Hand-over note: visit to the growers' co-operative

They spray rice and vegetable plots too small or too wet for a tractor, mostly by knapsack. They want a battery-powered spraying drone with eight rotors that one operator can run from a pickup. With the dealers behind them we see 5,000 a year.

What they need:
- It carries 10 L (10 kg) of water-based spray. Take-off mass stays under 25 kg, the limit of their operating licence.
- At least 1.3 L/min at 3 bar, through the standard 110° flat-fan tips with a 15 mm flange that they already stock.
- One battery lasts one tankful, plus a minute's flight out and a minute back, and lands with 20% left.
- Their chargers suit twelve-cell packs, 44.4 V nominal, with an XT90 plug and two CAN contacts.
- Ready to fly, rotors turning, it fits a 2.3 m circle on the field track.
- For the road it packs into 1,050 mm square and 600 mm high, blades still on. One person does that without tools in three minutes.
- Refilling and changing the battery take one person two minutes.
- If one rotor stops with a full tank, it must still come down under control.
- If the 2.4 GHz link drops, it stops spraying and comes home by itself.
- It survives a 3 g landing on rough ground with a full tank.
- It works in dust and spray mist, on days up to 40 °C.

Build cost should be no more than 2,400 euros with one battery. They compared us with two other offers, and price came up before anything else.

How it is made and who supplies it are open.

The designer's answer:

## What 25 kg and 10 litres leave

The mass budget is 13.8 kg with the battery, so 23.8 kg or 233 N at take-off.

- **Hover:** 233 / 8 = 29 N a rotor.
- **Full thrust:** 50 N a rotor, 1.7 times the weight.
- **One rotor dead:** each turning sense must still lift 117 N to hold the heading. The best split puts about 41 N on the busiest rotors.
- **Landing at 3 g:** 23.8 × 9.81 × 3 / 4 = 175 N on each skid end if all four share it.

## Arms that fly wide and travel small

| Choice | Option | At the brief's limits | Result |
|---|---|---|---|
| Rotor | 450 mm | Power rises by 533/450; at 23.8 kg a sortie takes 10.2 Ah of 9.6 usable | loses |
| | 533 mm | 8.6 Ah; 580 mm spacing leaves 47 mm between tips | chosen |
| Arms | eight singles | Twice the clamps and sealed openings; even on 25 mm tubes the clamps are 43 mm wide, with 33 mm of circumference each at 42 mm radius | loses |
| | four forks | 66 mm there for each 53 mm clamp | chosen |
| Fold | whole arm down | 556 mm from body corner to rotor, but the arms are only 440 mm up | loses |
| | branches sideways at the fork | about 920 mm square with blades | chosen |
| Lock | latch on the hinge pin | 0.1 mm play over a 41.6 mm knuckle moves a rotor 1 mm either way | loses |
| | tapered sleeve | closes the joint without play | chosen |

The rotors stand on a 1,515 mm circle and sweep 2,048 mm.

## A fold that carries flight loads

A rotor at 50 N bends its fold with 50 × 0.383 = 19 N·m. The 5 mm hinge pin only guides. Fork and hinge end each form half of a cone, and a hand-turned sleeve on M32 × 2 squeezes the halves together. Its taper is 1 in 8 on diameter, 3.6° a side, which friction holds. Six turns free the thread. The sleeve then slides to a stop ring, 30 mm in all, and its mouth clears the joint by 9 mm. Hooks on the rings hold folded neighbours together.

At the centre a root tube sees 100 N × 0.614 m = 61 N·m. Its 35 × 1.5 mm section takes 48 MPa. Stiffness therefore sets the size: at 70 GPa the tubes let a motor rise 6 mm at full thrust. Clamp ribs 44 mm apart turn the moment into about 1.5 kN, shared by two M3 screws. Two aluminium plates close this 45 mm deep frame.

## Rotors without gears

| | Needed | Available |
|---|---|---|
| Torque, hover | 1.4 × (3,750/4,900)² = 0.82 N·m | 1.0 rated |
| Torque, one rotor dead | 1.4 × 41/50 = 1.15 N·m | 1.4 peak |
| Current at peak | 20 A | controller limit 25 A |

Two 698 bearings, 16 mm apart between centres, carry the shaft. A blade pulls about 0.034 kg × 0.115 m × (513 rad/s)² = 1.0 kN. A 6 mm shoulder screw takes it in double shear between bell and clamp plate, at 18 MPa.

A fan in the bell draws filtered air from the body through the arm and coils. The air and the bell each shed about 0.5 W/K, so 50 W of loss means some 50 K of rise. But the 3,800 W budget leaves 3,800 / 8 − 0.82 × 393 = 153 W a rotor beyond the shaft's power, so the motor's loss must be measured before release.

## Liquid low, battery within reach

The tank hangs in the middle, so trim hardly changes as it empties. The battery lies on it and slides out forwards; on the cover it would shade the satellite antenna. The pumps stand behind.

The full tank, battery and pumps weigh about 15.5 kg. Four 20 mm spigots on the legs carry them, 38 N each per g. The legs lead up through yokes and aluminium standoffs to the bottom plate, so the body shell carries no gear load.

Four 0.39 L/min tips need 1.56 L/min. One small diaphragm pump gives 1 L/min, so two are used, for the front and rear pairs. The nozzles hang under the side rotors, in the downwash.

## What the main pieces are made of at 5,000 a year

| Pieces | Material | Process | What it asks of the shape |
|---|---|---|---|
| Forks, hinge ends, sleeves, pods, yokes, tees, blades | PA6-GF30 | injection moulding | draft, even walls; lock threads turned afterwards |
| Cover, lower shell, grille | PC-ABS | injection moulding | 2.4 mm shell walls, cored bosses |
| Root and branch tubes, legs, skids | carbon-epoxy | bought cut and drilled | plain round ends |
| Lances, leg braces | phenolic laminate tube | sawn, drilled | light loads only |
| Frame plates | 7075-T6 | routed, anodised | flat |
| Root clamps, motor bases, bells | A380 | die casting | 1.5° draft or more; the motors' seats machined |
| Fork plates, motor plates, pump bracket | 5052-H32 | stamping; the bracket is then bent | one thickness each |
| Blade clamps | 6061-T6 | stamping, reaming | 4 mm thick |
| Tank | HDPE | rotomoulding | rounded edges, 3 mm wall |

Cost decides two materials. Carbon plate would be lighter, but by estimate aluminium still keeps take-off 0.2 kg under the limit. Carbon tube goes only where stiffness counts. Rotomoulding is slow, but half an hour a tank is 2,500 h a year. In return it gives an even wall round twenty blind insert pockets, from a cheap mould.

Motor windings, magnets, pumps, radars, nozzle bodies, cells, flight controller and sensors are bought.

## Leads and hoses through moving joints

Each motor's leads cross the fold in one braided sleeve. They lie in waves inside the root tube with 50 mm to spare, and folding takes 32. A shock cord draws them back. Spray hoses run outside, under the root tubes, and enter the lances below the pods.

A 150 A fuse in the pack covers the 144 A peak. Each rotor has its own 30 A fuse.

A loaded hover draws 3,800 / 44.4 = 86 A, and 86 × (24.8/23.8)^1.5 = 91 A at the estimated 24.8 kg. A single XT90 is rated at 90 A, and if it overheated, all eight rotors would lose power. So the battery's leads fork to two plugs, one at each side of the body. From the fork to the power board, both poles together measure 0.28 m on the left and 0.67 m on the right, so the left plug takes the larger share, about 91 × 0.67/0.95 = 64 A. The aircraft arms only with both plugged in: the left one carries CAN, and the right one closes a loop to the flight controller.

## Assembly and service

1. Build motors, then arms, on the bench.
2. Lay the arms in the lower clamps on the bottom plate and fit the upper clamps.
3. Raise the lower shell with its boards, then tank and landing gear.
4. Plug in the harness from above; fit top plate and cover.
5. Fit lances, blades and battery.

A motor comes off with its pod's upper half, once the pod's screws are out and its leads unplugged. Changing a root tube means lifting the top plate.

## Check against the brief

| Target | Verdict |
|---|---|
| 10 L | met: 10.5 L |
| Under 25 kg | 23.8 kg budgeted, but the pieces add up to about 24.8 by estimate, and a brim-full tank makes it 25.3; to be tested by weighing. The tank needs a 10 L mark, not in the model yet, and carbon frame plates would take off only about 0.15 kg, so any further excess must come off other pieces |
| 1.3 L/min, stocked tips | 1.56 L/min at 3 bar with size 01 tips; nose and cap fit the 15 mm flange: met if they stock that size, to be asked |
| Tankful, two minutes, 20% left | at 24.8 kg, 66 A on average for 6.4 min of spraying, plus a minute each at 91 A full and 42 A empty: 9.3 of 9.6 Ah, too close to call; to be tested, with larger cells if it falls short, for which the mass limit leaves only about 0.2 kg |
| Chargers | met: twelve cells, and the left XT90 has the two CAN contacts |
| 2.3 m circle | met: 2.05 m |
| 1,050 mm square, 600 high | met: about 920 mm, and 512 mm to the blade screws |
| Packing in three minutes | no tools needed; eight sleeves, time to be tested |
| Refill and battery in two minutes | filler stands beside the battery, which has two plugs; to be tested with both |
| One rotor stopped | thrust suffices, 43 of 50 N at 24.8 kg; its 1.2 N·m is over the rated 1.0, so how long the motors bear it is to be worked out, and control to be tested |
| Lost link | two radios, automatic return; to be tested |
| 3 g landing | skid bends at 175 N × 157 mm / 464 mm³ = 59 MPa, several times that at the edge of its lead hole, and double if rough ground loads only two ends; hole, legs and yokes to be worked out for that, then whole gear to be drop-tested |
| Dust, mist, 40 °C | filtered air, gaskets in the seams; winding about 90 °C if it loses only 50 W; to be tested |
| 2,400 euros | not costed, a priced parts list is needed before release; mouldings, aluminium plates, phenolic tubes and the rotomoulded tank serve it |

Weak spots still open:
- The nylon forks and locks may add up to 9 mm of motor rise in a hover and 16 mm at full thrust, and lower the arms' natural frequency from 21 Hz to about 21 × √(3.5/12.5) = 11 Hz. This is an estimate, to be tested first; if it holds, forks and hinge ends must be stiffer. The nylon taper's creep is still to be worked out.
- The skid tees clear flat ground by only 3.4 mm unloaded, so stones can strike them; thicker skid sleeves must lift them.
- The pumps' peak current can last only while the rotors draw air past their converter; with the rotors still, the pump board must limit it.

design.py (build123d, millimetres) builds the pieces and their assembly, and ends with product, the parts list, where each made piece names the folder of its shop programs. Its other words: bodies: what moves as one, the first standing still; joins: how the copies of a body hold; joints: a tree, each at 0 in the pose drawn; stops: copies that meet at the end of a range; cables: drawn only; order: each copy with the way it comes from, and how far; show: about six seconds of the product at work; limbs: a latch, tab or flap that bends as part of its piece; carries: the load of its use; yearly: how many are made in a year; spec: the ratings, loads, sizes and flows of such a product; drives: what moves each axis; tools: tool points with their payload; balances: it walks, flies, swims or balances. Part 1 of 5:

FILE: design.py
"""Crop-spraying octocopter with a 10 L tank. The nose points to -y, its left side is +x."""

import functools
import math

from build123d import *


CUT = Mode.SUBTRACT
DRAFT = 1  # degrees, on moulded faces
DIE_DRAFT = 1.5  # on die-cast faces
BOND, RETAIN = 0.3, 0.05  # on the diameter: epoxy between mouldings and tubes, retaining compound on turned seats
M3_CLOSE, M3_CLEAR, M4_CLEAR = 3.2, 3.4, 4.5
PILOT, PILOT_CLEAR, BOSS_D = 2.3, 3.2, 7  # for 2.9 mm tapping screws
WELL_D = 6.6  # takes their heads
BOARD_T = 1.6

# Layout: eight rotors on a regular octagon, carried in pairs by four forked arms
WHEELBASE, ROTORS = 1515, 8
ARM_Z = 440
BRANCH_ANGLE = 42  # between a branch and its root tube
BUTT = 50  # from the fork's middle to the fold's butt faces
HALF_STEP = math.radians(180 / ROTORS)
FORK_R = WHEELBASE / 2 * (math.cos(HALF_STEP) - math.sin(HALF_STEP) / math.tan(math.radians(BRANCH_ANGLE)))
BRANCH_L = WHEELBASE / 2 * math.sin(HALF_STEP) / math.sin(math.radians(BRANCH_ANGLE)) - BUTT
BLADE_BEARING = 41

# Arms, legs and skids are roll-wrapped carbon-epoxy tube: 70% of the fibres lengthwise under a twill skin, E = 70 GPa or more.
# A motor rises 3.5 mm in a hover and 6 at full thrust, and an arm's first mode is 21 Hz
TUBE_WALL, CARBON_DENSITY = 1.5, 1.55e-3  # g/mm3
ROOT_D, BRANCH_D, LEG_D, BRACE_D, SKID_D, LANCE_D = 35, 25, 18, 12, 22, 20
ROOT_START = 34  # radius of a root tube's inner end

# Centre frame
PLATE_T, BOTTOM_PLATE_T = 2, 2.5  # the bottom plate takes the landings
CLAMP_H, CLAMP_W, CLAMP_SPAN, CLAMP_GAP = 22.5, 7.4, 45, 0.15
CLAMP_RADII, CLAMP_SHELL = (42, 86), 2.5  # a root carries 61 N m at full thrust
CLAMP_EAR_R, CLAMP_EAR_H, LOCATING_R = 72, 6, 62
TOP_PLATE = [(87, 20), (95, 28), (112, 28), (112, 62), (54, 82), (39, 82), (28, 58)]  # one quarter
BOTTOM_PLATE = [(104, 9), (110, 14), (110, 62), (62, 96), (35, 96), (35, 68), (22, 56)]  # its bays lay the small boards' sockets open
PLATE_CORNER = 4
POST_AT, POST_D = (103, 53), 6
PLATE_WINDOW = (26, 14)  # over each root tube, round its locating screw
PLATE_WAY, PLATE_WAY_D = (54, -8), 8  # in the top plate, for leads; a driver reaches six of the frame screws through like holes
ACCESSORY_HOLES = {4: [(92, -36), (-92, -36), (-16, -53)], 3: [(way * 108, y) for way in (1, -1) for y in (34, 41)]}  # by diameter
CLAMP_SIGHT_D, ANTENNA_OPENING = 4, 62  # over each clamp's outer rib, and under the antenna
DECK_OPENING = 66  # the arm sockets and the cooling air come up through it
MODULE_SCREW = (6, 53)
MODULE_W, MODULE_Y, MODULE_H = 60, (62, 104), 20
ANTENNA_BASE, ANTENNA_D, ANTENNA_H = 56, 50, 10
ANTENNA_LEAD_Y = 20
AERIALS, AERIAL_D, AERIAL_L, AERIAL_STUD = [(86, 90), (-86, 90)], 9, 75, 6  # two dipoles under the body, clear of the carbon and of the battery's plugs

# Body shells
BODY_HALF, BODY_CORNER, BODY_ROUND = 127, 144, 14  # to a side, to a cut corner, upright edges
BODY_FLOOR, BODY_TOP, SHELL_WALL = 390, 482, 2.4
TAIL_Y, TAIL_BAY = 139, 55  # the rear cut corners run on into two wings: their tips, and half the bay between them
SHELL_LEAN, SHELL_EDGE, COVER_LEAN, COVER_EDGE = 4, 6, 5, 9
CROWN_R, CROWN_Y = 1100, 30
CHANNEL_HALF, CHANNEL_DEPTH, CHANNEL_RAMP = 68, 3, 9
SEAM, GASKET_T, GASKET_W = 1.4, 2, 3.2  # closed-cell foam, squeezed 30%
COLLAR_SEAT, COLLAR_D, COLLAR_GROOVE, COLLAR_LIP, COLLAR_SQUEEZE = 40, 47, 5, 3, 0.3
COVER_SCREWS = [(113, 0), (-113, 0), (60, 111), (-60, 111), (60, -111), (-60, -111)]
COVER_SCREW_Z = 455
INLET_W, INLET_Z, INLET_BACK = 100, (396, 426), -109  # the air inlet in the nose
GRILLE_Y, GRILLE_T, GRILLE_SCREW_X = -120, 3, 44
SLOTS, SLOT_PITCH, SLOT_W, SLOT_H = 11, 7, 5.4, 24
FILTER_SIZE, FILTER_LAYERS = (80, 30), {"felt": 1, "foam": 9, "mesh": 1}  # from the inside out: open G2 fleece, reticulated 30 ppi foam and a screen
BOARD_Z, HARNESS_Z = 400, 432  # the boards on the shell's floor, and the leads over their plugs
POWER_BOARD, POWER_HOLES = (92, 92), (40, 40)
SMALL_BOARD, SMALL_HOLES, SMALL_BOARD_Y = (76, 44), (33, 17), 76
ARM_SOCKET, SIGNAL_SOCKET, XT30_PITCH = (17, 3.6), (26.5, 8.5), 5  # on the power board, along and beside an arm; one of each for every rotor
POWER_PORTS = {"plus": (36, -19), "minus": (19, -36), "power unit": (0, -27), "controller": (0, 0), "pumps": (0, 27)}  # where leads land on the boards
PUMP_PORTS = {"pump 1": (20.5, 12), "pump 2": (-20.5, 12), "supply": (0, -13), "bus": (-17, -8), "meter": (-9, 16), "pressure 1": (9, 16), "pressure 2": (0, 16)}
RADIO_PORT, RADIO_MODULE_X, BALANCE_PORT, DATA_PORT = (30.5, -3), 13.2, (0, -19), (-8, 19)
GROMMETS, GROMMET_HOLE, GROMMET_BORE, GROMMET_D, GROMMET_PANEL, GROMMET_SQUEEZE = [(42, 106), (-42, 106)], 16, 12, 21, 1.5, 0.4
GROMMET_LEADS, GROMMET_LEAD_R = ({-45: 3, 45: 3, 135: 3, 225: 3.4}, {180: 3, 90: 2, 20: 2, -70: 3.4}), 3.6  # where leads pierce their skins: bearing, size
SOCKET_AT, SOCKET_SIZE, SOCKET_SPAN = (88, -80), (10, 21), 29  # XT90 panel sockets, one at each side: a loaded hover's 91 A is too much for one
SOCKET_H, PLUG_H, PLUG_GRIP = 22, 22, 0.04

# Fork and fold
FORK_D, FORK_SOCKET = 40, (-46, -10)  # the root tube's socket: mouth and floor
FORK_H, FORK_RIB, FORK_RIBS = 21, 3, {-37: 20.8, -29: 22, -21: 24}  # each rib's place and half width
FORK_BOLTS, FORK_SCREW, FORK_SPIGOT_X, FORK_SPIGOT_D = [(-37, 0), (-21, 0)], (-29, 15), 4, 14  # these hold and locate its plates
FORK_PLATE, FORK_PLATE_T = [(-44, 12), (-6, 38), (17, 8)], 1.5  # one half
FOLD_RANGE, PIVOT, PIN_D, PIN_PLAY = 100, (-36, 25), 5, 0.1  # the pin stands in the plates' corners, outside the sleeve
PIN_HEAD, PIN_KEY, PIN_THREAD, PIN_WASHER = (8.5, 3), (3, 2), (4, 7), (4.3, 9, 0.8)  # the washer spans the thread's run-out
KNUCKLE_R, KNUCKLE_H, HEEL = 6.5, FORK_H - 0.2, (8, 7)  # the knuckle fills the height between the plates; its heel is the stop when folded
TUBE_MOUTH, CRADLE_BORE, DOWEL_AT, DOWEL = -32, 26.4, -20, (3, 6)  # the branch tube runs right through the lock; the dowel ends in its wall
MOUTH_GAP, MOUTH_SEAL, FOLD_WAY = 1, (20, 26), (10.6, 16, 10.8)  # it closes on a foam ring, round the way for wires and air
FOLD_THROAT = (18, 19.5, 4)  # that way is drilled and countersunk along the branch, so that the loom bends over no sharp edge: drill, countersink, depth
BUSH_FLANGE, BUSH_L, BUSH_GRIP, BUSH_WALL, BUSH_FLARE = 1.5, 14.5, 0.2, 1.4, 6  # a rubber bush covers the tube's sawn mouth and keeps the loom in its middle
BUSH_SPOKES, BUSH_SPOKE_W, BUSH_SLIT = 4, 2.4, 0.6  # the cooling air passes between its spokes; one is slit to take the loom
DRAG_RING, DRAG_AT, DRAG_GROOVE, SEAL_CORD, SEAL_DEPTH = 29, 3.2, 2.6, 2, 1.6  # an O-ring, squeezed 20%, keeps the sleeve from shaking loose
FOLD_D, LOCK_PITCH, LOCK_THREAD, HINGE_HEAD = 32, 2, (6, 8.5), 20  # M32 x 2: where it starts on the hinge end and in the sleeve
LOCK_CONE_D, LOCK_TAPER, LOCK_TAKE_UP = 35, 1 / 8, 2.2  # a self-locking taper, half on the fork and half on the hinge end
SLACK_FROM, SLACK_STEP, SLACK_WAVES, SLACK_RISE = 66, 20, 10, 16.5  # the leads lie in waves in the root tube, with 50 mm to spare; a fold takes 32
LOOM_D, LOOM_FROM, LOOM_Y = 8, -86, 7.5  # from there in the root tube to behind the bush, a motor's leads run in one braided sleeve
LOOM_AT = ((0, -1.65), (0, 1.65), (2.1, 0))  # plus, minus and signal in it
CORD_D, CORD_R, CORD_HOLE = 2, 100, 2.5  # a shock cord, 115 long when free and knotted in the root tube's side, draws the sleeve back with 6 N as the arm unfolds
SLEEVE_SPAN, SLEEVE_D, SLEEVE_RIBS = (-21, 28), 41, 6
STOP_RING_AT, STOP_RING_W, STOP_RING_D, STOP_RING_SLIT, STOP_RING_LUG = 58, 12, 29.8, 1, (-3.6, 6.5)
HOOK_DROP, HOOK_T, HOOK_BITE, HOOK_BEND = 24, 2.4, 2.5, 5  # its leaf snaps behind the neighbour's keel with 12 N and lets go at 20 N

# Motor pod; heights are from the arm's axis
POD_D, POD_TOP, POD_BOTTOM, POD_WALL = 74, 15, 18, 2.4
POD_GAP, SEAM_FOAM = 0.5, 1.5  # the halves squeeze a strip of closed-cell foam by a third
POD_COLLAR, POD_COLLAR_D, POD_TUBE_END, POD_WIRE_WAY = -80, 29.4, -38, 20
POD_EARS, POD_EAR_Y, POD_EAR_H = (-71, -49), 16.6, 9
POD_PIN_X, POD_PIN_Z = -60, 19
KEEL_X, KEEL_Y, KEEL_Z = (-44, -30), 16.2, 21
WEEP_X, WEEP_D, WEEP_SPOUT = 25, 2, (5, 7)
ESC_D, ESC_Z, ESC_POSTS = 64, -8.6, (18, 20)  # speed controller
ESC_SUPPLY_X, ESC_SIGNAL, ESC_PHASES = -27.5, (-23, 12.2), [(16, -12), (16, 0), (16, 12)]  # where its leads land
WIRE_HOLE, BATTERY_WIRE_HOLE = 2.4, 4.6
LENS_W, LENS_H, LENS_BULGE = 36, 10, 1.4
AIR_HOLE_R, AIR_HOLE_D = 22, 11
RING_D, RING_H, RING_FLOOR, RING_FLOOR_D, RING_RIM, RING_RIM_BORE, RING_FINS = 72, 9, 1.5, 61, 3, 65, 24
BAFFLE_R, BAFFLE_T, BAFFLE_GAP = 29, 1.3, 0.2  # it stands round the coil heads, up to this gap under the stator's iron

# Motor 6010
MOTOR_D, MOTOR_TOP, MOTOR_BOLTS = 68, 50, 32
BASE_Z, BASE_FOOT_H, BASE_HUB_D = POD_TOP + RING_FLOOR, 6, 27
POD_CEILING, MOTOR_PLATE = POD_TOP - POD_WALL, (31, 1.5)  # four screws squeeze the pod's roof and the vent ring between this plate and the motor's base
BASE_STUD_D, BASE_STUD_Z = 6.4, POD_CEILING + 0.6  # the base's studs only locate it, and end short of the plate
BASE_STUD_HOLE = 6.7  # their clearance holes in the vent ring and the pod's roof
MOTOR_SPRING = (8, 0.5)  # a disc spring under each head, pressed flat at 0.5 N m, keeps 350 N or more on the nylon as it settles
BEARING_BORE, BEARING_D, BEARING_W, BEARING_INNER_D = 8, 19, 6, 11.5  # 698
BEARING_Z, BEARING_PRESS, BASE_LAND_D = (18, 34), 0.01, 16.5
BASE_TOP = BEARING_Z[1] + BEARING_W
STATOR_D, STATOR_BORE, STATOR_Z, STATOR_H, STATOR_SLOTS, COIL_RISE = 60, 24, 27, 10, 24, 3
AIR_GAP, MAGNETS, YOKE_BORE, YOKE_Z = 0.4, 28, 65, 24.8
BELL_WALL, BELL_SPIGOT, BELL_HUB_D, BELL_VANES, VANE_Z, VANE_T = 2.5, 2, 15, 10, 42, 1.8
SHAFT_END, SHAFT_PRESS, SHAFT_HEAD = 15.6, 0.02, (12, 2.5)  # the head takes the thrust, so the press fit only centres
CLIP_GROOVE_D, CLIP_GROOVE_W, CLIP_T = 7.6, 0.9, 0.8  # DIN 471 for 8 mm
SHIM_D, SHIM_T = 11, 0.5  # picked from 0.2 to 0.8 to take up the end play
CLIP_Z = BEARING_Z[0] - SHIM_T - CLIP_T

# Folding propeller, 21 x 7 inches
PROP_D, PROP_PITCH = 533, 178
BLADE_PIVOT, BLADE_SEAT, BLADE_SEAT_D, HUB_PLATE = 17, 55.5, 14, (10.5, 18, 2)  # the hub plate's radius, waist and height
SHOULDER_D, SHOULDER_L, SHOULDER_THREAD = 6, 16, (5, 9.5)  # ISO 7379; a blade pulls 1,025 N, in double shear between bell and clamp
BLADE_EYE_D, BLADE_EYE_T, BLADE_LAND = 20, 6, 0.9
WASHER_T, WAVE_T, BLADE_CLAMP_T, BLADE_CLAMP_R, BLADE_CLAMP_WAIST = 1.6, 0.5, 4, 9, 11
BLADE_Z = BLADE_SEAT + WASHER_T + BLADE_EYE_T / 2
BLADE_CLAMP_Z = BLADE_Z + BLADE_EYE_T / 2 + WAVE_T
SHOULDER_Z0 = BLADE_CLAMP_Z + BLADE_CLAMP_T - SHOULDER_L  # the floor of its reamed seat in the bell
BLADE_ROWS = [  # from the pivot: span, leading edge, trailing edge, thickness, share of the helix angle
    (4, 8, -8, 4.4, 0), (18, 9, -10, 4.4, 0.06), (34, 13, -18, 4.4, 0.4), (52, 18, -29, 4.5, 0.85), (70, 20, -34, 4.4, 1),
    (92, 20, -33, 4, 1), (116, 19, -29, 3.5, 1), (142, 17, -25, 3, 1), (168, 15, -21, 2.6, 1), (194, 12, -18, 2.2, 1),
    (218, 9, -15, 2, 1), (236, 6, -13, 1.7, 1), (PROP_D / 2 - BLADE_PIVOT, 0, -10, 1.4, 1)]
BLADE_CAMBER = 0.048  # of the chord; a rotor lifts 29 N at 3,750 rpm and 50 N at 4,900
ROTOR_SPEED = 4900  # rpm at full thrust, which takes 1.4 N m, 20 A and 42 V
BLADE_RANGE = (133, 141)  # back and forward, against its twin

# Lances and nozzles
LANCE_END = 283
LANCE_PLUG, LANCE_PLUG_BORE, LANCE_PAD = 32, 11.6, 1.4  # the pod reaches into the lance, from a thickened floor
HOSE_CLIP_Y, HOSE_CLIP_T = 10, 1.2
HOSE_D, SUCTION_D, LANCE_HOSE_Z, LANCE_HOSE_HOLE = 6, 8, 402, 10
NOZZLE_SCREW_D, NOZZLE_SCREW_Z, NOZZLE_L, NOZZLE_THREAD, NOZZLE_PITCH = 2.2, 9, 62, 17, 1.5
VALVE_AT, VALVE_RISE, NOZZLE_NOSE = -30, 32, 1.5
NOZZLE_CAP_D, NOZZLE_CAP_H, NOZZLE_CAP_FLOOR, NOZZLE_WINGS = 24, 25, 2.5, 32
TIP_FLANGE, TIP_D, TIP_FLATS = (15, 2.5), 12, 12.2  # standard flanged spray tip; its flats keep the fan across the flight

# Landing gear
SKID_X, SKID_Z, SKID_HALF = 210.5, 17, 260
LEG_Y, LEG_LEAN = 56, 15
LEG_SLOPE, LEG_COS = math.tan(math.radians(LEG_LEAN)), math.cos(math.radians(LEG_LEAN))
LEG_TOP = (BODY_FLOOR - SKID_Z) / LEG_COS  # along a leg, from the skid's axis to the body's floor
YOKE_X = SKID_X - (BODY_FLOOR - SKID_Z) * LEG_SLOPE
SOCKET_WALL = 2.6
TEE_RUN, TEE_REACH, TEE_STOP = 19, 46, 14
BRACE_AT, BRACE_RUN, BRACE_REACH, BRACE_STOP = 188, 11, 26, 12
LUG_AT, LUG_RUN, LUG_FACE, LUG_D, LUG_HEAD, LUG_EAR = 247, 12, 24, 20, 13, (16, 32)
LUG_SPIGOT, LUG_PLAY = 6, 0.4  # each lug reaches into a socket of the tank and bears its weight there, 0.3 MPa a g; its screw, at 0.5 N m, only keeps it in
YOKE_PLAN, YOKE_T, YOKE_SOCKET, YOKE_RIB = [(-52, 27), (-10, 69), (13, 69)], 4.5, (-38, -6), (3, 18)
YOKE_RAMP = (78, 2.5, 32)  # its ribs stay low over the battery: out to where, how low, and the slope from there
YOKE_SCREWS = [(100, 38), (100, -38), (66, 18), (66, -18)]
STANDOFF_D, YOKE_WASHER, YOKE_SPRING = 10, (12, 1), (12, 0.6)  # a yoke's flange is squeezed against its standoffs; disc springs, pressed flat at 0.6 N m, keep 550 N on each
PILLAR_D, PILLAR_PLAY, PILLAR_GAP, PILLAR_PAD_T = 15.6, 0.6, 2, 3  # the shell carries no gear load: foam pads, squeezed by a third, press it down on the yokes
SKID_SLEEVE_L, SKID_SLEEVE_D, SKID_CAP_L, SKID_CAP_END = 120, 27, 14, 4
SKID_BEAD_D = 32  # a second foot, nearer the legs. The tees clear the ground by 3.4, by 1.9 at take-off weight, and touch from 4 g
COMPASS_Y, COMPASS_D, COMPASS_RISE = (88, 138), 27, 1.2  # its housing sits high on the skid, 4.7 over the ground, so the tee beside it touches first
COMPASS_GROOVE = (9, 26, 2.3)  # its lead lies in this as it slides on, and is potted there: width, length, depth
LEG_LEAD_Y, LEG_TIES = 14.5, (220, 293)  # two radars' leads are tied along the left legs
COMPASS_LEAD_Y, LEAD_HOLE = 100, 8  # its lead runs inside the skid and the rear leg

# Tank. A facet is a point on it, the bearing of its normal and the normal's rise
BELT, TANK_WALL, TANK_BLEND = 228, 3, 3  # the belt is the widest line; the tank holds 10.5 L under the spout's roof
TANK_NOSE_Y, TANK_TOP, TANK_BOTTOM, SHOULDER_Z, SUMP_Z = 168, 292, 130, 311, 95
NOSE_LEAN, RADAR_SLOPE = 16, 27
TANK_INSERT, INSERT_PILOT = (6.5, 10), 5.7
INSERT_HEAD, INSERT_PITCH = (9, 1), 1.5  # what is screwed on bears on the head, so its screw can't jack the insert out
RETURN_BORE, RETURN_STEM, TANK_GROMMET, RETURN_GRIP = 12, 8.6, (8, 17, 2), 0.3  # a top-hat grommet, which the elbow's stem spreads in its hole
WAIST_X = SKID_X - (BELT - SKID_Z) * LEG_SLOPE - LUG_FACE / LEG_COS
TANK_END = [((0, -TANK_NOSE_Y, BELT), -90, NOSE_LEAN), ((0, -TANK_NOSE_Y, BELT), -90, -RADAR_SLOPE), ((0, 0, TANK_TOP), 0, 90),
            ((0, 0, TANK_BOTTOM + 3), 0, -90), ((0, -72, BELT), 90, 3), ((0, -72, BELT), 90, -3)]
TANK_END_SIDE = [((72, -TANK_NOSE_Y, BELT), -75, 14), ((72, -TANK_NOSE_Y, BELT), -72, -28), ((132, -152, BELT), -28, 12),
                 ((132, -152, BELT), -28, -12), ((144, -110, BELT), 0, 14), ((144, -110, BELT), 0, -6), ((139, -110, 180), 0, -58),
                 ((WAIST_X - 2, -72, BELT), 55, 10), ((WAIST_X - 2, -72, BELT), 55, -4)]
CHEEK_RISE = 1.5  # a raised panel round each front corner, within these facets
TANK_CHEEK = [((59, 0, BELT), 180, 0), ((0, -88, BELT), 90, 0), ((0, 0, 172), 0, -90), ((0, 0, TANK_TOP - 1), 0, 90)]
TANK_WAIST = [((0, 0, TANK_TOP - 3), 0, 90), ((0, 0, TANK_BOTTOM), 0, -90), *(((0, way * 104, BELT), way * 90, rise) for way in (1, -1) for rise in (3, -3))]
TANK_WAIST_SIDE = [((WAIST_X, 0, BELT), 0, LEG_LEAN), ((WAIST_X, 0, BELT), 0, -3), ((126, 0, 176), 0, -55)]
TANK_SHOULDER = [((0, 0, SHOULDER_Z), 0, 90), ((0, 0, 262), 0, -90), ((0, -120, SHOULDER_Z), -90, 25), ((0, 54, SHOULDER_Z), 90, 25),
                 ((125, 0, BELT), 0, 13), ((85.5, 0, SHOULDER_Z), 180, 18)]
TANK_SUMP = [((0, 0, 165), 0, 90), ((0, 0, SUMP_Z), 0, -90), ((0, -28, SUMP_Z), -90, -10), ((0, 70, SUMP_Z), 90, -38)]
TANK_SUMP_SIDE = [((36, 0, SUMP_Z), 0, -25)]
NOTCH_HALF, NOTCH_Y, NOTCH_Z = 19, -134, 279  # in the top of the nose, for the seat's tongue
TANK_NOTCH = [((0, 0, NOTCH_Z), 0, -90), ((0, 0, 330), 0, 90), ((0, NOTCH_Y, NOTCH_Z), 90, -20), ((0, -200, NOTCH_Z), -90, 0),
              ((NOTCH_HALF, 0, NOTCH_Z), 0, -25), ((-NOTCH_HALF, 0, NOTCH_Z), 180, -25)]
RETURN_X, RETURN_Z = 88, 246  # where the relief valves' hoses enter the tail
FILLER_X, FILLER_D, FILLER_PITCH, FILLER_BORE, SPOUT_TOP, FILLER_TOP = -218, 60, 3, 44, 280, SHOULDER_Z
SPOUT_HALF = 35
TANK_SPOUT = [((0, 0, SPOUT_TOP), 0, 90), ((0, 0, 214), 0, -90), ((-90, 0, BELT), 0, 0),
              *(((FILLER_X + SPOUT_HALF * math.cos(math.radians(bearing)), SPOUT_HALF * math.sin(math.radians(bearing)), BELT), bearing, rise)
                for bearing in range(90, 271, 45) for rise in (2, -12))]
DRAIN_D, DRAIN_PITCH, DRAIN_Z, DRAIN_BORE = 36, 3, 79, 20.5
NECK_WALL, NECK_TAPER, FILLER_NECK_L, DRAIN_NECK_L = 4, 2, 26, 13  # threaded rings, spin-welded on tapers
NECK_MELT = 0.5  # a neck is moulded so much over its ring's bore, and this melts in the shear joint; both are drawn as welded
NECK_LIP = 2  # it stops the ring on the neck's end and takes the cap's seal, so that tightening the cap doesn't pull at the weld
CAP_WALL, CAP_SEAL_T, CAP_SEAL_SEAT, CAP_SQUEEZE = 2.6, 2, 1.2, 0.3
FILLER_CAP_H, DRAIN_CAP_H, CAP_RIBS = 22, 17, 12
STRAINER_D, STRAINER_FLANGE = 19, 24
PORT_THREAD, PORT_PITCH, PORT_L = 10, 1, 7  # M10 x 1 for fittings
RADAR_SIZE, RADAR_LUG_X, RADAR_Z, BELLY_RADAR_Y, EAR_T = (84, 70, 14), 48, 178, -72, 2.5
METER_Z, METER_LUG_X, METER_AXIS = 252, 20, 13

# Battery and its seat
BATTERY_SIZE, BATTERY_Y, BATTERY_Z = (151, 195, 70), -53, 297
CASE_WALL, CASE_ROUND, LID_H, LID_GAP, LID_FOOT_D = 2.2, 6, 10, 1, 4.8  # the lid stands on four feet, and squeezes its gasket by a third
CASE_SCREW = (71, 93)
CELL_SIZE, CELL_STACK, CELL_Y, CELL_TAB_X, PAD_T = (72, 164, 9.8), 6, 6, 18, 8  # the soft pad leaves the stack a tenth of its height to swell
HOLDER_HALF, HOLDER_T, HOLDER_ROOM, HOLDER_BOSS = 68, 2, 3, 13  # it covers the live tabs and carries the fuse
MONITOR_SIZE, MONITOR_Y, MONITOR_Z = (76, 48), -88, 29
PANEL_W, PANEL_RISE, GAUGE_SIZE, GAUGE_X, BUTTON_X, GAUGE_Z = 100, 3, (36, 6), -6, 24, 38
BUTTON_D, SWITCH_H = 10, 5
FUSE_X, FUSE_Z, FUSE_BODY, FUSE_L, FUSE_SPAN, FUSE_BLADE = 50, 28, (12, 16, 8), 41, 30, 0.8
FUSE_SEAT, FUSE_STUD_HEAD, FUSE_STUD_PROUD = 7, (8, 3.5), 0.5  # two M5 bolts stand as studs, their heads proud of the holder; the nuts' 4 N m clamp metal only
TERMINAL_T, TERMINAL_L, TERMINAL_D, SPRING_WASHER = 1.1, 16, 6.7, (5.1, 9.2, 1.2)
LEAD_Y, LEAD_D, LEAD_NOTCH_W, LEAD_SQUEEZE = -84.5, 5, 8, 0.3
LEAD_Z = {"plus": FUSE_Z + FUSE_SPAN / 2, "minus": 52, "data": 56.3}
SEAT_PLAY, SEAT_WALL, SEAT_TOP, SEAT_LIP, SEAT_EAR_X, SEAT_EAR_Y = 0.6, 2.4, 24.5, 5, 95, (-106, 38)
SEAT_FLARE, SEAT_MOUTH, SEAT_TONGUE = (11, 26), 6, (30, 8)  # the side walls open 8 mm each way at their mouths
STRAP_Y, STRAP_W, STRAP_T = 8, 25, 1.5

# Pumps, behind the battery
BRACKET_T, BRACKET_HALF, BRACKET_Y, BRACKET_TOP = 2.5, 66, (86, 125), 350
BRACKET_SCREWS = [(way * x, y) for x, y in ((18, 96), (50, 115)) for way in (1, -1)]
PUMP_X, PUMP_Z, PUMP_AXIS_Y, PUMP_HEAD_Y, PUMP_H = 40, 322, 21, 51, 30
PUMP_SCREW_X, PUMP_SCREW_Z, PUMP_HEAD_HALF, BARB_L = 18, 18, 22, 13
PUMP_SIDE_PORTS = {1: 9, -1: 22}  # side: height; outboard sits a pump's relief valve, inboard its pressure sensor
FITTING_RISE, FITTING_ARM, TEE_TURN = 15, 19, 34  # push-in fittings
PUMP_SPEED = 4000  # rpm at most; spraying at 3 bar takes 0.78 L/min and 3,100


# Features that the pieces share. Each works on the part that is being built.


def turned(profile, on=Plane.XY, mode=Mode.ADD):
    """Revolves a profile of (radius, height) points about a plane's normal."""
    with BuildPart() as feature:
        with BuildSketch(Plane.XZ):
            Polygon(*profile, align=None)
        revolve(axis=Axis.Z)
    add(on * feature.part, mode=mode)


def post(d, z0, z1, lean=0, on=Plane.XY, mode=Mode.ADD):
    """A round boss or hole, d across at z0, that narrows by its lean toward z1."""
    turned([(0, z0), (d / 2, z0), (d / 2 - abs(z1 - z0) * math.tan(math.radians(lean)), z1), (0, z1)], on, mode)


def prism(outline, z0, z1, lean=0, radius=0, on=Plane.XY, mode=Mode.ADD):
    """An outline at z0 with rounded corners, extruded to z1 and narrowing by its lean, the draft."""
    way = Vector(0, 0, 1 if z1 > z0 else -1)
    with BuildPart() as feature:
        with BuildSketch(Plane.XY.offset(z0)) as flat:
            Polygon(*outline, align=None)
            if radius:
                fillet(flat.vertices(), radius)
        extrude(amount=abs(z1 - z0), dir=way)
        if lean:
            draft([f for f in feature.faces() if abs(f.normal_at().Z) < 0.5], Plane((0, 0, z0), z_dir=way), lean)
    add(on * feature.part, mode=mode)


def rect(width, height, x=0, y=0):
    return span(x - width / 2, x + width / 2, y - height / 2, y + height / 2)


def span(x0, x1, y0, y1):
    return [(x0, y0), (x1, y0), (x1, y1), (x0, y1)]


def corners(x, y):
    return [(x, y), (-x, y), (-x, -y), (x, -y)]


def both_sides(half):
    """An outline from its half on +y."""
    return [*half, *((x, -y) for x, y in reversed(half))]


def both_sides_x(half):
    return [*half, *((-x, y) for x, y in reversed(half))]


def four_quarters(quarter):
    return both_sides([*quarter, *((-x, y) for x, y in reversed(quarter))])


def polar(radius, degrees):
    return radius * math.cos(math.radians(degrees)), radius * math.sin(math.radians(degrees))


def hexagon(across):
    return [polar(across / math.sqrt(3), 60 * k) for k in range(6)]


def minor(d, pitch):
    """The bore of a metric nut."""
    return round(d - 1.08 * pitch, 2)


ALONG_X = Plane.YZ  # sketch axes y and z
FRONT = Plane.XZ  # sketch axes x and z; its heights run toward the nose
ALONG_Y = Plane.ZX


# Centre frame


CLAMP_BOLTS = [(r, way * CLAMP_SPAN / 2) for r in CLAMP_RADII for way in (1, -1)]
CLAMP_EARS = [(CLAMP_EAR_R, way * CLAMP_SPAN / 2) for way in (1, -1)]
CLAMP_SCREWS = [(Rot(0, 0, 45 + 90 * arm) * Pos(*at)).position for arm in range(4) for at in CLAMP_BOLTS]
FRAME_SCREWS = [(way * x, y) for way in (1, -1) for x, y in YOKE_SCREWS]
PLATE_TOP, PLATE_UNDER = ARM_Z + CLAMP_H + PLATE_T, ARM_Z - CLAMP_H - BOTTOM_PLATE_T


def make_top_plate():
    with BuildPart() as plate:
        with BuildSketch() as flat:
            Polygon(*four_quarters(TOP_PLATE), align=None)
            fillet(flat.vertices(), PLATE_CORNER)
            with Locations(*CLAMP_SCREWS, *corners(*POST_AT), *corners(*MODULE_SCREW)):
                Circle(M3_CLEAR / 2, mode=CUT)
            Circle(ANTENNA_OPENING / 2, mode=CUT)
            with Locations(*corners(*YOKE_SCREWS[2]), *corners(*YOKE_SCREWS[0])[:2], PLATE_WAY):
                Circle(PLATE_WAY_D / 2, mode=CUT)
            for d, places in ACCESSORY_HOLES.items():
                with Locations(*places):
                    Circle(d / 2, mode=CUT)
            with PolarLocations(CLAMP_RADII[1], 4, 45):
                Circle(CLAMP_SIGHT_D / 2, mode=CUT)
            with PolarLocations(LOCATING_R, 4, 45):
                RectangleRounded(*PLATE_WINDOW, PLATE_CORNER, mode=CUT)
        extrude(amount=PLATE_T)
    return plate.part


def make_bottom_plate():
    with BuildPart() as plate:
        with BuildSketch() as flat:
            Polygon(*four_quarters(BOTTOM_PLATE), align=None)
            fillet(flat.vertices(), PLATE_CORNER)
            Circle(DECK_OPENING / 2, mode=CUT)
            with Locations(*CLAMP_SCREWS, *corners(*POST_AT)):
                Circle(M3_CLEAR / 2, mode=CUT)
            with Locations(*FRAME_SCREWS):
                Circle(M4_CLEAR / 2, mode=CUT)
        extrude(amount=BOTTOM_PLATE_T)
    return plate.part


def clamp_casting():
    """Half a root clamp before it is drilled, with the tube along x: two ribs that stand on a plate, and a shell with two ears between them."""
    with BuildPart() as casting:
        post(ROOT_D + 2 * CLAMP_SHELL, *CLAMP_RADII, on=ALONG_X)
        split(bisect_by=Plane.XY.offset(CLAMP_GAP))
        prism(span(*CLAMP_RADII, -CLAMP_SPAN / 2, CLAMP_SPAN / 2), CLAMP_GAP, 3, DIE_DRAFT)
        for r in CLAMP_RADII:
            prism(rect(CLAMP_W, CLAMP_SPAN + CLAMP_W + 0.6, r), CLAMP_GAP, CLAMP_H, DIE_DRAFT, 2.5)
        with Locations(*CLAMP_EARS):
            post(CLAMP_W, CLAMP_GAP, CLAMP_EAR_H, DIE_DRAFT)
        with Locations((LOCATING_R, 0)):
            post(CLAMP_W, ROOT_D / 2, CLAMP_H, DIE_DRAFT)
        post(ROOT_D, 0, CLAMP_RADII[1] + CLAMP_W, on=ALONG_X, mode=CUT)
    return casting.part


def make_upper_clamp():
    with BuildPart() as clamp:
        add(clamp_casting())
        with Locations(*CLAMP_BOLTS, *CLAMP_EARS):
            post(M3_CLOSE, 0, CLAMP_H, mode=CUT)
        with Locations((LOCATING_R, 0)):
            post(3, 0, CLAMP_H, mode=CUT)  # M3, for the screw that locates the tube
    return clamp.part


def make_lower_clamp():
    with BuildPart() as clamp:
        add(clamp_casting())
        with Locations(*CLAMP_BOLTS, *CLAMP_EARS):
            post(3, 0, CLAMP_H, mode=CUT)  # M3
    return clamp.part


# Body shells


def body_outline(inset=0, tail=BODY_HALF):
    side, back, corner = BODY_HALF - inset, tail - inset, (BODY_CORNER - inset) * math.sqrt(2)
    return both_sides_x([(corner - side, -side), (side, side - corner), (side, corner - side), (corner - back, back)])


def winged(block, inset, z0, z1, lean):
    """A block of the body's outline with its two wings: the block drawn on to their tips, less the bay between them."""
    with BuildPart() as bay:
        prism(span(-TAIL_BAY - inset, TAIL_BAY + inset, BODY_HALF - 2 * BODY_ROUND, TAIL_Y + 5), z0, z1, -lean)
        add(block(BODY_HALF), mode=CUT)
    with BuildPart() as body:
        add(block(TAIL_Y))
        add(bay.part, mode=CUT)
    return body.part


def cover_body(inset=0):
    """The cover's outside, or what lies the inset further in: leaning walls, a crown and a channel along it."""
    crown = Plane((0, CROWN_Y, BODY_TOP - CROWN_R), x_dir=(0, 0, -1), z_dir=(1, 0, 0))
    floor, edge, rim = CROWN_R - CHANNEL_DEPTH - inset, CHANNEL_HALF + inset * 0.16, ARM_Z + SEAM / 2

    def block(tail):
        with BuildPart() as crowned:
            prism(body_outline(inset, tail), rim, BODY_TOP + 1, COVER_LEAN, BODY_ROUND - inset)
            post(2 * (CROWN_R - inset), -BODY_CORNER, BODY_CORNER, on=crown, mode=Mode.INTERSECT)
            fillet(crowned.faces().sort_by(Axis.Z)[-1].edges(), COVER_EDGE - inset)
        return crowned.part

    with BuildPart() as body:
        add(winged(block, inset, rim, BODY_TOP + 1, DRAFT))
        turned([(floor, CHANNEL_RAMP - edge), (floor, edge - CHANNEL_RAMP), (floor + 2 * CHANNEL_DEPTH, edge + CHANNEL_RAMP),
                (floor + 2 * CHANNEL_DEPTH, -edge - CHANNEL_RAMP)], crown, CUT)
    return body.part


def shell_body(inset=0):
    def block(tail):
        with BuildPart() as tub:
            prism(body_outline(inset, tail), ARM_Z - SEAM / 2, BODY_FLOOR + inset, SHELL_LEAN, BODY_ROUND - inset)
            fillet(tub.faces().sort_by(Axis.Z)[0].edges(), SHELL_EDGE - inset)
        return tub.part

    return winged(block, inset, ARM_Z - SEAM / 2, BODY_FLOOR - 1, DRAFT)


def arm_notches(reach=BODY_CORNER + 2, mode=CUT):
    with PolarLocations(0, 4, 45):
        post(COLLAR_SEAT, BODY_CORNER - 8, reach, on=ALONG_X.shift_origin((0, 0, ARM_Z)), mode=mode)


def make_top_cover():
    with BuildPart() as room:
        add(cover_body(SHELL_WALL))
        with Locations(*COVER_SCREWS):  # screw wells
            post(WELL_D + 4, BODY_TOP, COVER_SCREW_Z, DRAFT / 2, mode=CUT)
    with BuildPart() as cover:
        add(cover_body())
        add(room.part, mode=CUT)
        arm_notches()
        with Locations(*COVER_SCREWS):
            post(WELL_D + 0.4, BODY_TOP, COVER_SCREW_Z + 2, DRAFT / 2, mode=CUT)
            post(PILOT_CLEAR, COVER_SCREW_Z - 1, COVER_SCREW_Z + 3, mode=CUT)
    return cover.part


INLET_MID, INLET_H = sum(INLET_Z) / 2, INLET_Z[1] - INLET_Z[0]
BOARD_SCREWS = [*corners(*POWER_HOLES), *((x, y + way * SMALL_BOARD_Y) for way in (1, -1) for x, y in corners(*SMALL_HOLES))]
PILLAR_TOP = PLATE_UNDER - PILLAR_GAP
SOCKETS = [(way * SOCKET_AT[0], SOCKET_AT[1]) for way in (1, -1)]
SOCKET_SCREWS = [(x, y + way * SOCKET_SPAN / 2) for x, y in SOCKETS for way in (1, -1)]


def inlet_recess(mode=CUT):
    """The filter's recess in the nose, with the slots in its back."""
    prism(rect(INLET_W + 0.6, INLET_H + 0.6, 0, INLET_MID), BODY_HALF + 1, -INLET_BACK, DRAFT, 2, FRONT, mode)
    with GridLocations(SLOT_PITCH, 0, SLOTS, 1):
        prism(rect(SLOT_W, SLOT_H, 0, INLET_MID), -INLET_BACK + 1, -INLET_BACK - SHELL_WALL - 0.7, 0, 0, FRONT, mode)


def make_lower_shell():
    floor = BODY_FLOOR + SHELL_WALL
    with BuildPart() as room:
        add(shell_body(SHELL_WALL))
        prism(span(-INLET_W / 2 - 3, INLET_W / 2 + 3, -BODY_HALF - 5, INLET_BACK + SHELL_WALL + 0.3), BODY_FLOOR, INLET_Z[1] + SHELL_WALL, DRAFT / 2, 2, mode=CUT)
    with BuildPart() as shell:
        add(shell_body())
        add(room.part, mode=CUT)
        arm_notches()
        inlet_recess()
        prism(span(-INLET_W / 2, INLET_W / 2, INLET_BACK - 7.5, INLET_BACK), BODY_FLOOR - 1, INLET_Z[0] - SHELL_WALL, DRAFT, 1, mode=CUT)  # cored under the sill
        with Locations((GRILLE_SCREW_X, 0, INLET_MID), (-GRILLE_SCREW_X, 0, INLET_MID)):
            post(BOSS_D, -INLET_BACK - 1, -GRILLE_Y, DRAFT, FRONT)
            post(PILOT, -GRILLE_Y, -INLET_BACK, 0, FRONT, CUT)
        with Locations(*COVER_SCREWS):  # tall bosses for the cover, cored from below
            post(10, floor - 1, COVER_SCREW_Z, DRAFT)
            post(6.4, BODY_FLOOR, ARM_Z, DRAFT, mode=CUT)
            post(PILOT + 0.1, COVER_SCREW_Z, ARM_Z + 4, DRAFT / 2, mode=CUT)
        with Locations(*FRAME_SCREWS):  # pillars round the standoffs, with a lead-in for them
            post(PILLAR_D, floor - 1, PILLAR_TOP, DRAFT)
            post(STANDOFF_D + PILLAR_PLAY, PILLAR_TOP, BODY_FLOOR, -DRAFT / 2, mode=CUT)
            post(STANDOFF_D + PILLAR_PLAY + 2.4, BODY_FLOOR, BODY_FLOOR + 2, 45, mode=CUT)
        with Locations(*BOARD_SCREWS, *SOCKET_SCREWS):
            post(BOSS_D - 1, floor - 1, BOARD_Z, DRAFT)
        with Locations(*BOARD_SCREWS):
            post(PILOT, BOARD_Z, BODY_FLOOR + 1.4, mode=CUT)
        with Locations(*SOCKET_SCREWS):
            post(PILOT, BOARD_Z, BODY_FLOOR, mode=CUT)
        for at in SOCKETS:
            prism(rect(SOCKET_SIZE[0] + 0.4, SOCKET_SIZE[1] + 0.4, *at), BODY_FLOOR, floor, 0, 1, mode=CUT)
        with Locations(*GROMMETS):
            post(GROMMET_HOLE, BODY_FLOOR, floor, mode=CUT)
            post(GROMMET_D + 2, BODY_FLOOR + GROMMET_PANEL, floor, mode=CUT)
        with Locations((YOKE_X, LEG_Y), (-YOKE_X, LEG_Y)):
            post(LEAD_HOLE, BODY_FLOOR, floor, mode=CUT)
        with Locations(*AERIALS):
            post(AERIAL_STUD + 0.4, BODY_FLOOR, floor, mode=CUT)
    return shell.part


def gasket_strip(bearing):
    """The stretch of the seam that looks this way."""
    clear = (COLLAR_SEAT / 2 + COLLAR_SQUEEZE - 0.1) * math.sqrt(2)

    def sheet(inset, tail):
        with BuildPart() as flat:
            prism(body_outline(inset, tail), 0, GASKET_T, 0, BODY_ROUND - inset)
        return flat.part

    with BuildPart() as gasket:
        for inset, mode in ((0, Mode.ADD), (GASKET_W, CUT)):
            add(winged(functools.partial(sheet, inset), inset, 0, GASKET_T, 0), mode=mode)
        prism([(clear, 0), (BODY_CORNER + clear, BODY_CORNER), (BODY_CORNER + clear, -BODY_CORNER)], 0, GASKET_T, on=Plane.XY.rotated((0, 0, bearing)), mode=Mode.INTERSECT)
    return gasket.part


def make_cover_gasket():
    """For the nose and both sides."""
    return gasket_strip(0)


def make_tail_gasket():
    return gasket_strip(90)


def make_pillar_pad():
    return ring(STANDOFF_D + PILLAR_PLAY, PILLAR_D + 1, PILLAR_PAD_T)


def make_root_collar():
    """Drawn free; tube and shells squeeze it by a fifth."""
    bore, seat, rim = ROOT_D / 2 - COLLAR_SQUEEZE, COLLAR_SEAT / 2 + COLLAR_SQUEEZE, COLLAR_D / 2
    with BuildPart() as collar:
        turned([(bore, -COLLAR_GROOVE - COLLAR_LIP), (rim - 1.5, -COLLAR_GROOVE - COLLAR_LIP), (rim - 1.5, -COLLAR_GROOVE), (seat, -COLLAR_GROOVE),
                (seat, 0), (rim, 0), (rim, COLLAR_LIP - 1), (rim - 1.5, COLLAR_LIP + 0.5), (bore, COLLAR_LIP + 1.5)])
    return collar.part


def make_grille():
    with BuildPart() as grille:
        prism(rect(INLET_W - 0.4, INLET_H - 0.4), 0, GRILLE_T, 2 * DRAFT, 2)
        with GridLocations(SLOT_PITCH, 0, SLOTS, 1):
            prism(rect(SLOT_W, SLOT_H), 0, GRILLE_T, 2 * DRAFT, 1, mode=CUT)
        with GridLocations(2 * GRILLE_SCREW_X, 0, 2, 1):
            post(PILOT_CLEAR, 0, GRILLE_T, mode=CUT)
    return grille.part


def filter_pad(layer):
    with BuildPart() as pad:
        prism(rect(*FILTER_SIZE), 0, FILTER_LAYERS[layer], 0, 2)
    return pad.part


def make_filter_felt():
    return filter_pad("felt")


def make_filter_foam():
    return filter_pad("foam")


def make_filter_mesh():
    return filter_pad("mesh")

def circuit_board(size, holes, leads=()):
    with BuildPart() as board:
        with BuildSketch():
            RectangleRounded(*size, 3)
            if holes:
                with Locations(*corners(*holes)):
                    Circle(PILOT_CLEAR / 2, mode=CUT)
            for at in leads:
                with Locations(at):
                    Circle(BATTERY_WIRE_HOLE / 2, mode=CUT)
        extrude(amount=BOARD_T)
    return board.part


def make_power_board():
    return circuit_board(POWER_BOARD, POWER_HOLES, [(way * x, y) for way in (1, -1) for x, y in (POWER_PORTS["plus"], POWER_PORTS["minus"])])


def make_pump_board():
    return circuit_board(SMALL_BOARD, SMALL_HOLES)


def make_radio_board():
    return circuit_board(SMALL_BOARD, SMALL_HOLES)


def make_monitor_board():
    return circuit_board(MONITOR_SIZE, None)


# Tubes, each along z from 0


def tube(d, length, holes=()):
    """holes: (height, diameter, whether it passes both walls, the bearing that it is drilled from)."""
    with BuildPart() as piece:
        with BuildSketch():
            Circle(d / 2)
            Circle(d / 2 - TUBE_WALL, mode=CUT)
        extrude(amount=length)
        for at, size, through, bearing in holes:
            with Locations(Pos(0, 0, at) * Rot(0, 0, bearing)):
                post(size, -d if through else 0, d, on=ALONG_X, mode=CUT)
    return piece.part


LANCE_TOP, BRANCH_START = ARM_Z - POD_BOTTOM, TUBE_MOUTH + BUSH_FLANGE
TUBES = {
    "root": (ROOT_D, FORK_R + FORK_SOCKET[1] - ROOT_START,
             [(LOCATING_R - ROOT_START, M3_CLOSE, False, 0), (CORD_R - ROOT_START, CORD_HOLE, True, 90), *((FORK_R + x - ROOT_START, M3_CLEAR, True, 0) for x, _ in FORK_BOLTS)]),
    "branch": (BRANCH_D, BRANCH_L + POD_TUBE_END - BRANCH_START,  # drilled in one jig, which sets the rotor's axis parallel to the fold's
               [(BRANCH_L + POD_PIN_X - BRANCH_START, M3_CLOSE, False, 0), (DOWEL_AT - BRANCH_START, DOWEL[0], True, 90)]),
    "leg": (LEG_D, LEG_TOP + YOKE_SOCKET[1] - TEE_STOP, [(LUG_AT - TEE_STOP, M4_CLEAR, True, 0)]),
    "brace": (BRACE_D, 2 * (LEG_Y - BRACE_STOP), []),
    "skid": (SKID_D, 2 * SKID_HALF, [(SKID_HALF + y, LEAD_HOLE, False, 0) for y in (LEG_Y, COMPASS_LEAD_Y)]),
    "lance": (LANCE_D, LANCE_TOP - LANCE_END, [(LANCE_HOSE_Z - LANCE_END, LANCE_HOSE_HOLE, False, 0), (NOZZLE_SCREW_Z, NOZZLE_SCREW_D + 0.2, True, 0)]),
}


def make_root_tube():
    return tube(*TUBES["root"])


def make_branch_tube():
    return tube(*TUBES["branch"])


def make_leg():
    return tube(*TUBES["leg"])


def make_leg_brace():
    return tube(*TUBES["brace"])


def make_skid():
    return tube(*TUBES["skid"])


def make_lance():
    return tube(*TUBES["lance"])


# Fork and fold. In a fold's own frame the branch runs along +x from the end of the fork's cradle, and folds toward +y.
# Cradle and hinge end each make half of a long cone. The sleeve's taper squeezes the two together, so the lock presses the fold onto its stop.


FOLDS = [Rot(0, 0, side * BRANCH_ANGLE) * Pos(BUTT, 0, 0) * Rot(90 - 90 * side, 0, 0) for side in (-1, 1)]
FORK_PINS = [tuple((fold * Pos(*PIVOT)).position)[:2] for fold in FOLDS]
FORK_SCREWS = [(FORK_SCREW[0], way * FORK_SCREW[1]) for way in (1, -1)]
ROOT_SEAT = (ROOT_D + BOND) / 2
FORK_ROOM = [(0, FORK_SOCKET[0] - 1), (ROOT_SEAT + 0.9, FORK_SOCKET[0] - 1), (ROOT_SEAT + 0.25, FORK_SOCKET[0] + 1), (ROOT_SEAT, FORK_SOCKET[1] - 12), (ROOT_SEAT, FORK_SOCKET[1]),
             (16.6, FORK_SOCKET[1] + 0.4), (16.1, 19.6), (0, 19.6)]
FORK_ROOF = [(1, 17), (8, 14.2), (FORK_ROOM[-1][1], 8.4), (FORK_ROOM[-1][1], 17)]  # the hollow drops toward the crotch
CONE_ROOT, CRADLE_END = SLEEVE_SPAN[0] - LOCK_TAKE_UP, TUBE_MOUTH - MOUTH_GAP
FOLD_LEAN = FOLD_RANGE - 90 - (45 - BRANCH_ANGLE)  # folded, two neighbours lie parallel, at this angle to the body's side
FOLDED_APART = math.sqrt(2) * (FORK_R + FORK_PINS[1][0] - FORK_PINS[1][1]) * math.sin(math.radians(FOLD_LEAN))


def lock_cone(x):
    """The taper's radius there."""
    return (LOCK_CONE_D - (x - SLEEVE_SPAN[0]) * LOCK_TAPER) / 2


def butt_face(way):
    """Where the cone's halves meet, with its draft: what lies on the hinge end's side (1) or the cradle's (-1)."""
    rise = -CRADLE_END / 2 * math.tan(math.radians(DRAFT))
    return [(CRADLE_END, rise), (0, -rise), (0, way * FORK_D), (CRADLE_END, way * FORK_D)]


def fork_stub():
    """The fork's half of a cone."""
    with BuildPart() as stub:
        turned([(0, -BUTT), (lock_cone(CONE_ROOT), -BUTT), (lock_cone(CONE_ROOT), CONE_ROOT), (lock_cone(-0.6), -0.6), (lock_cone(0) - 0.6, 0), (0, 0)], ALONG_X)
        prism(butt_face(1), -FORK_D, FORK_D, mode=CUT)
        for way in (1, -1):  # a flat beside the seal keeps the wall even
            prism(span(-BUTT - 1, 0, MOUTH_SEAL[1] / 2 + 0.8, FORK_D), 0, way * FORK_D / 2, -DRAFT, mode=CUT)
    return stub.part


def fork_room():
    """The root tube's socket, the hollow beyond it, and a way from there through each cradle's end wall."""
    wide, high, beside = FOLD_WAY
    with BuildPart() as room:
        turned(FORK_ROOM, ALONG_X)
        for way in (1, -1):
            prism([(x, way * z) for x, z in FORK_ROOF], -FORK_D, FORK_D, on=FRONT, mode=CUT)
        with Locations(*FOLDS):
            post(FORK_D, CRADLE_END - 2.2, 0, on=ALONG_X, mode=CUT)
        for way in (1, -1):
            prism(rect(wide, high, way * beside), 0, FORK_ROOM[-1][1], DRAFT, 5, ALONG_X)
    return room.part


def fork_moulding():
    pin_x, pin_y = FORK_PINS[1]
    stops = {pin_x: pin_y - HEEL[1], pin_x - HEEL[0] + 0.8: pin_y - HEEL[1]}  # the ribs that a heel meets
    with BuildPart() as fork:
        for x, half in {**FORK_RIBS, **stops}.items():
            prism(rect(FORK_RIB, 2 * half, x), 0, FORK_H, DRAFT)
        prism(both_sides(list(FORK_RIBS.items())[::2]), 0, FORK_RIB / 2 - 0.3)  # flange
        with Locations(*FORK_BOLTS, *FORK_SCREWS):
            post(8, 0, FORK_H, DRAFT)
        with Locations((FORK_SPIGOT_X, 0)):
            post(FORK_SPIGOT_D + 3, 0, FORK_H, DRAFT)
            post(FORK_SPIGOT_D - 0.1, FORK_H, FORK_H + FORK_PLATE_T + 0.8, DRAFT)
            post(FORK_SPIGOT_D - 4, FORK_H + FORK_PLATE_T + 0.8, FORK_D / 2, DRAFT, mode=CUT)
        mirror(about=Plane.XY)
        turned([(0, FORK_SOCKET[0]), (FORK_D / 2, FORK_SOCKET[0]), (FORK_D / 2, 1), (8, 13), (0, 14)], ALONG_X)
        with Locations(*FOLDS):
            add(fork_stub())
            post(CRADLE_BORE, CRADLE_END, 0, on=ALONG_X, mode=CUT)  # the tube's bed
        add(fork_room(), mode=CUT)
        for way in (1, -1):
            with Locations(*FORK_BOLTS):
                post(M3_CLEAR + 0.2, way * FORK_H, 0, DRAFT / 2, mode=CUT)
            with Locations(*FORK_SCREWS):
                post(PILOT + 0.1, way * FORK_H, way * (FORK_H - 8.6), DRAFT / 2, mode=CUT)
    return fork.part


def make_fork():
    bore, mouth, depth = FOLD_THROAT[0] / 2, FOLD_THROAT[1] / 2, FOLD_THROAT[2]
    with BuildPart() as fork:
        add(fork_moulding())
        with Locations(*(fold * Pos(CRADLE_END, 0, 0) for fold in FOLDS)):
            turned([(0, 0), (mouth, 0), (bore, bore - mouth), (bore, -depth), (0, -depth - 0.6 * bore)], ALONG_X, CUT)
    return fork.part


def make_fold_seal():
    return ring(*MOUTH_SEAL, SEAM_FOAM)


def make_loom_bush():
    """Drawn free, along z from its face. Its hub flares toward the fork, and the loom rolls on that as the arm folds."""
    seat, flange, bore = BRANCH_D / 2 - TUBE_WALL + BUSH_GRIP, BRANCH_D / 2 - 0.2, LOOM_D / 2
    rim = seat - BUSH_WALL
    with BuildPart() as windows:
        turned(span(bore + BUSH_WALL, rim, 0, BUSH_L))
        with PolarLocations(0, BUSH_SPOKES):
            prism(span(0, seat, -BUSH_SPOKE_W / 2, BUSH_SPOKE_W / 2), 0, BUSH_L, mode=CUT)
    with BuildPart() as bush:
        with BuildSketch(Plane.XZ) as section:
            Polygon((bore, 0), (flange, 0), (flange, BUSH_FLANGE), (seat, BUSH_FLANGE), (seat, BUSH_L - 0.8), (seat - 0.6, BUSH_L), (bore, BUSH_L), align=None)
            fillet(section.vertices().sort_by_distance((bore, 0, 0))[0], BUSH_FLARE)
        revolve(axis=Axis.Z)
        add(windows.part, mode=CUT)
        prism(span(0, BRANCH_D, -BUSH_SLIT / 2, BUSH_SLIT / 2), 0, BUSH_L, mode=CUT)
    return bush.part


def make_fork_plate():
    with BuildPart() as plate:
        prism(both_sides(FORK_PLATE), 0, FORK_PLATE_T, 0, 7)
        for places, d in ((FORK_BOLTS, M3_CLEAR), (FORK_SCREWS, PILOT_CLEAR), (FORK_PINS, PIN_D + PIN_PLAY), ([(FORK_SPIGOT_X, 0)], FORK_SPIGOT_D)):
            with Locations(*places):
                post(d, 0, FORK_PLATE_T, mode=CUT)
    return plate.part


def hinge_moulding():
    """A socket over the tube: the threaded head, half the cone, and a boxed web to the knuckle."""
    (x, y), back, head, (reach, flat) = PIVOT, TUBE_MOUTH + 0.3, FOLD_D / 2, HEEL
    groove, near, far = DRAG_RING / 2 + 0.2, DRAG_AT - DRAG_GROOVE / 2, DRAG_AT + DRAG_GROOVE / 2
    with BuildPart() as shell:
        turned([(0, back), (lock_cone(CONE_ROOT), back), (lock_cone(CONE_ROOT), CONE_ROOT), (lock_cone(0), 0), (0, 0)], ALONG_X)
        prism(butt_face(-1), -FORK_D, FORK_D, mode=CUT)
        turned([(0, 0), (lock_cone(0), 0), (head, 0.5), (head, near - 0.2), (groove, near), (groove, far), (head, far + 0.2), (head, HINGE_HEAD - 1),
                (head - 1, HINGE_HEAD), (0, HINGE_HEAD)], ALONG_X)
        prism(span(-1, 0.4, -FORK_D, butt_face(-1)[1][1]), -FORK_D, FORK_D, mode=CUT)  # clear of the cradle's end
    with BuildPart() as end:
        prism([(back, 6), (CONE_ROOT, 6), (CONE_ROOT, y - 3), (x + 4, y + 4.8), (x, y), (x, y - KNUCKLE_R + 0.3), (back, y - KNUCKLE_R)], 0, KNUCKLE_H, DRAFT)
        prism([(back + 2.4, 9), (CONE_ROOT - 2.4, 9), (CONE_ROOT - 2.4, y - 4), (x + KNUCKLE_R - 0.6, y + 0.2)], KNUCKLE_H, 1.2, DRAFT / 2, 0.8, mode=CUT)
        with Locations(Pos(x, y) * Rot(0, 0, -BRANCH_ANGLE - FOLD_RANGE)):
            post(2 * KNUCKLE_R, 0, KNUCKLE_H, DRAFT)
            prism([(0, -flat), (0, -1), (-reach, 2.6 - flat), (-reach, -flat)], 0, KNUCKLE_H, DRAFT)
            post(PIN_D - 0.1, KNUCKLE_H, 0, DRAFT, mode=CUT)
        mirror(about=Plane.XY)
        add(shell.part)
        turned([(0, TUBE_MOUTH), ((BRANCH_D + BOND) / 2, TUBE_MOUTH), ((BRANCH_D + BOND) / 2, HINGE_HEAD - 0.5), ((BRANCH_D + BOND) / 2 + 0.5, HINGE_HEAD), (0, HINGE_HEAD)], ALONG_X, CUT)
    return end.part


def make_hinge_end():
    with BuildPart() as end:
        add(hinge_moulding())
        with Locations(PIVOT):
            post(PIN_D + PIN_PLAY, -KNUCKLE_H, KNUCKLE_H, mode=CUT)
        with Locations((DOWEL_AT, 0)):
            post(DOWEL[0], 0, FORK_D / 2, on=ALONG_Y, mode=CUT)
    return end.part


PIN_L = 2 * (FORK_H + FORK_PLATE_T)


def pin_profile(tip):
    """Under its head, the shank spans both plates and the nut's washer stops on its shoulder. tip: the diameter that takes the thread."""
    (head, high), end = PIN_HEAD, -PIN_L - PIN_THREAD[1]
    return [(0, end), (tip / 2 - 0.4, end), (tip / 2, end + 0.4), (tip / 2, -PIN_L), (PIN_D / 2 - 0.2, -PIN_L), (PIN_D / 2, 0.2 - PIN_L), (PIN_D / 2, 0), (head / 2, 0),
            (head / 2, high - 0.5), (head / 2 - 0.5, high), (0, high)]


def make_hinge_pin():
    with BuildPart() as pin:
        turned(pin_profile(PIN_THREAD[0]))
        prism(hexagon(PIN_KEY[0]), PIN_HEAD[1] - PIN_KEY[1], PIN_HEAD[1], mode=CUT)
    return pin.part


SLEEVE_FLOOR = HINGE_HEAD + LOCK_TAKE_UP + 0.3


def sleeve_moulding(nut):
    """Along z. It screws forward on the hinge end, and its taper closes over both halves of the cone. nut: the bore that takes the thread."""
    (mouth, tail), outer, neck, start = SLEEVE_SPAN, SLEEVE_D / 2, BRANCH_D / 2 + 0.3, LOCK_THREAD[1]
    bore = DRAG_RING / 2 + 0.2 + SEAL_DEPTH
    with BuildPart() as sleeve:
        turned([(0, mouth), (outer, mouth), (outer - 0.1, mouth + 4), (outer - 0.6, mouth + 4.6), (outer - 0.9, HINGE_HEAD - 5), (outer - 1.3, HINGE_HEAD - 4.6),
                (outer - 1.4, SLEEVE_FLOOR + 0.5), (neck + 3, tail), (0, tail)])
        with PolarLocations(outer - 0.9, SLEEVE_RIBS):
            prism(rect(3.4, 8), mouth, HINGE_HEAD - 8, DRAFT, 1)
        turned([(0, mouth), (lock_cone(mouth) + 0.4, mouth), (lock_cone(mouth + 0.6), mouth + 0.6), (bore, mouth + (LOCK_CONE_D - 2 * bore) / LOCK_TAPER), (bore - 0.1, start),
                (nut / 2, start), (nut / 2, SLEEVE_FLOOR), (FOLD_D / 2 - 1.2, SLEEVE_FLOOR), (neck + 0.1, SLEEVE_FLOOR + 2.2), (neck, tail), (0, tail)], mode=CUT)
    return sleeve.part
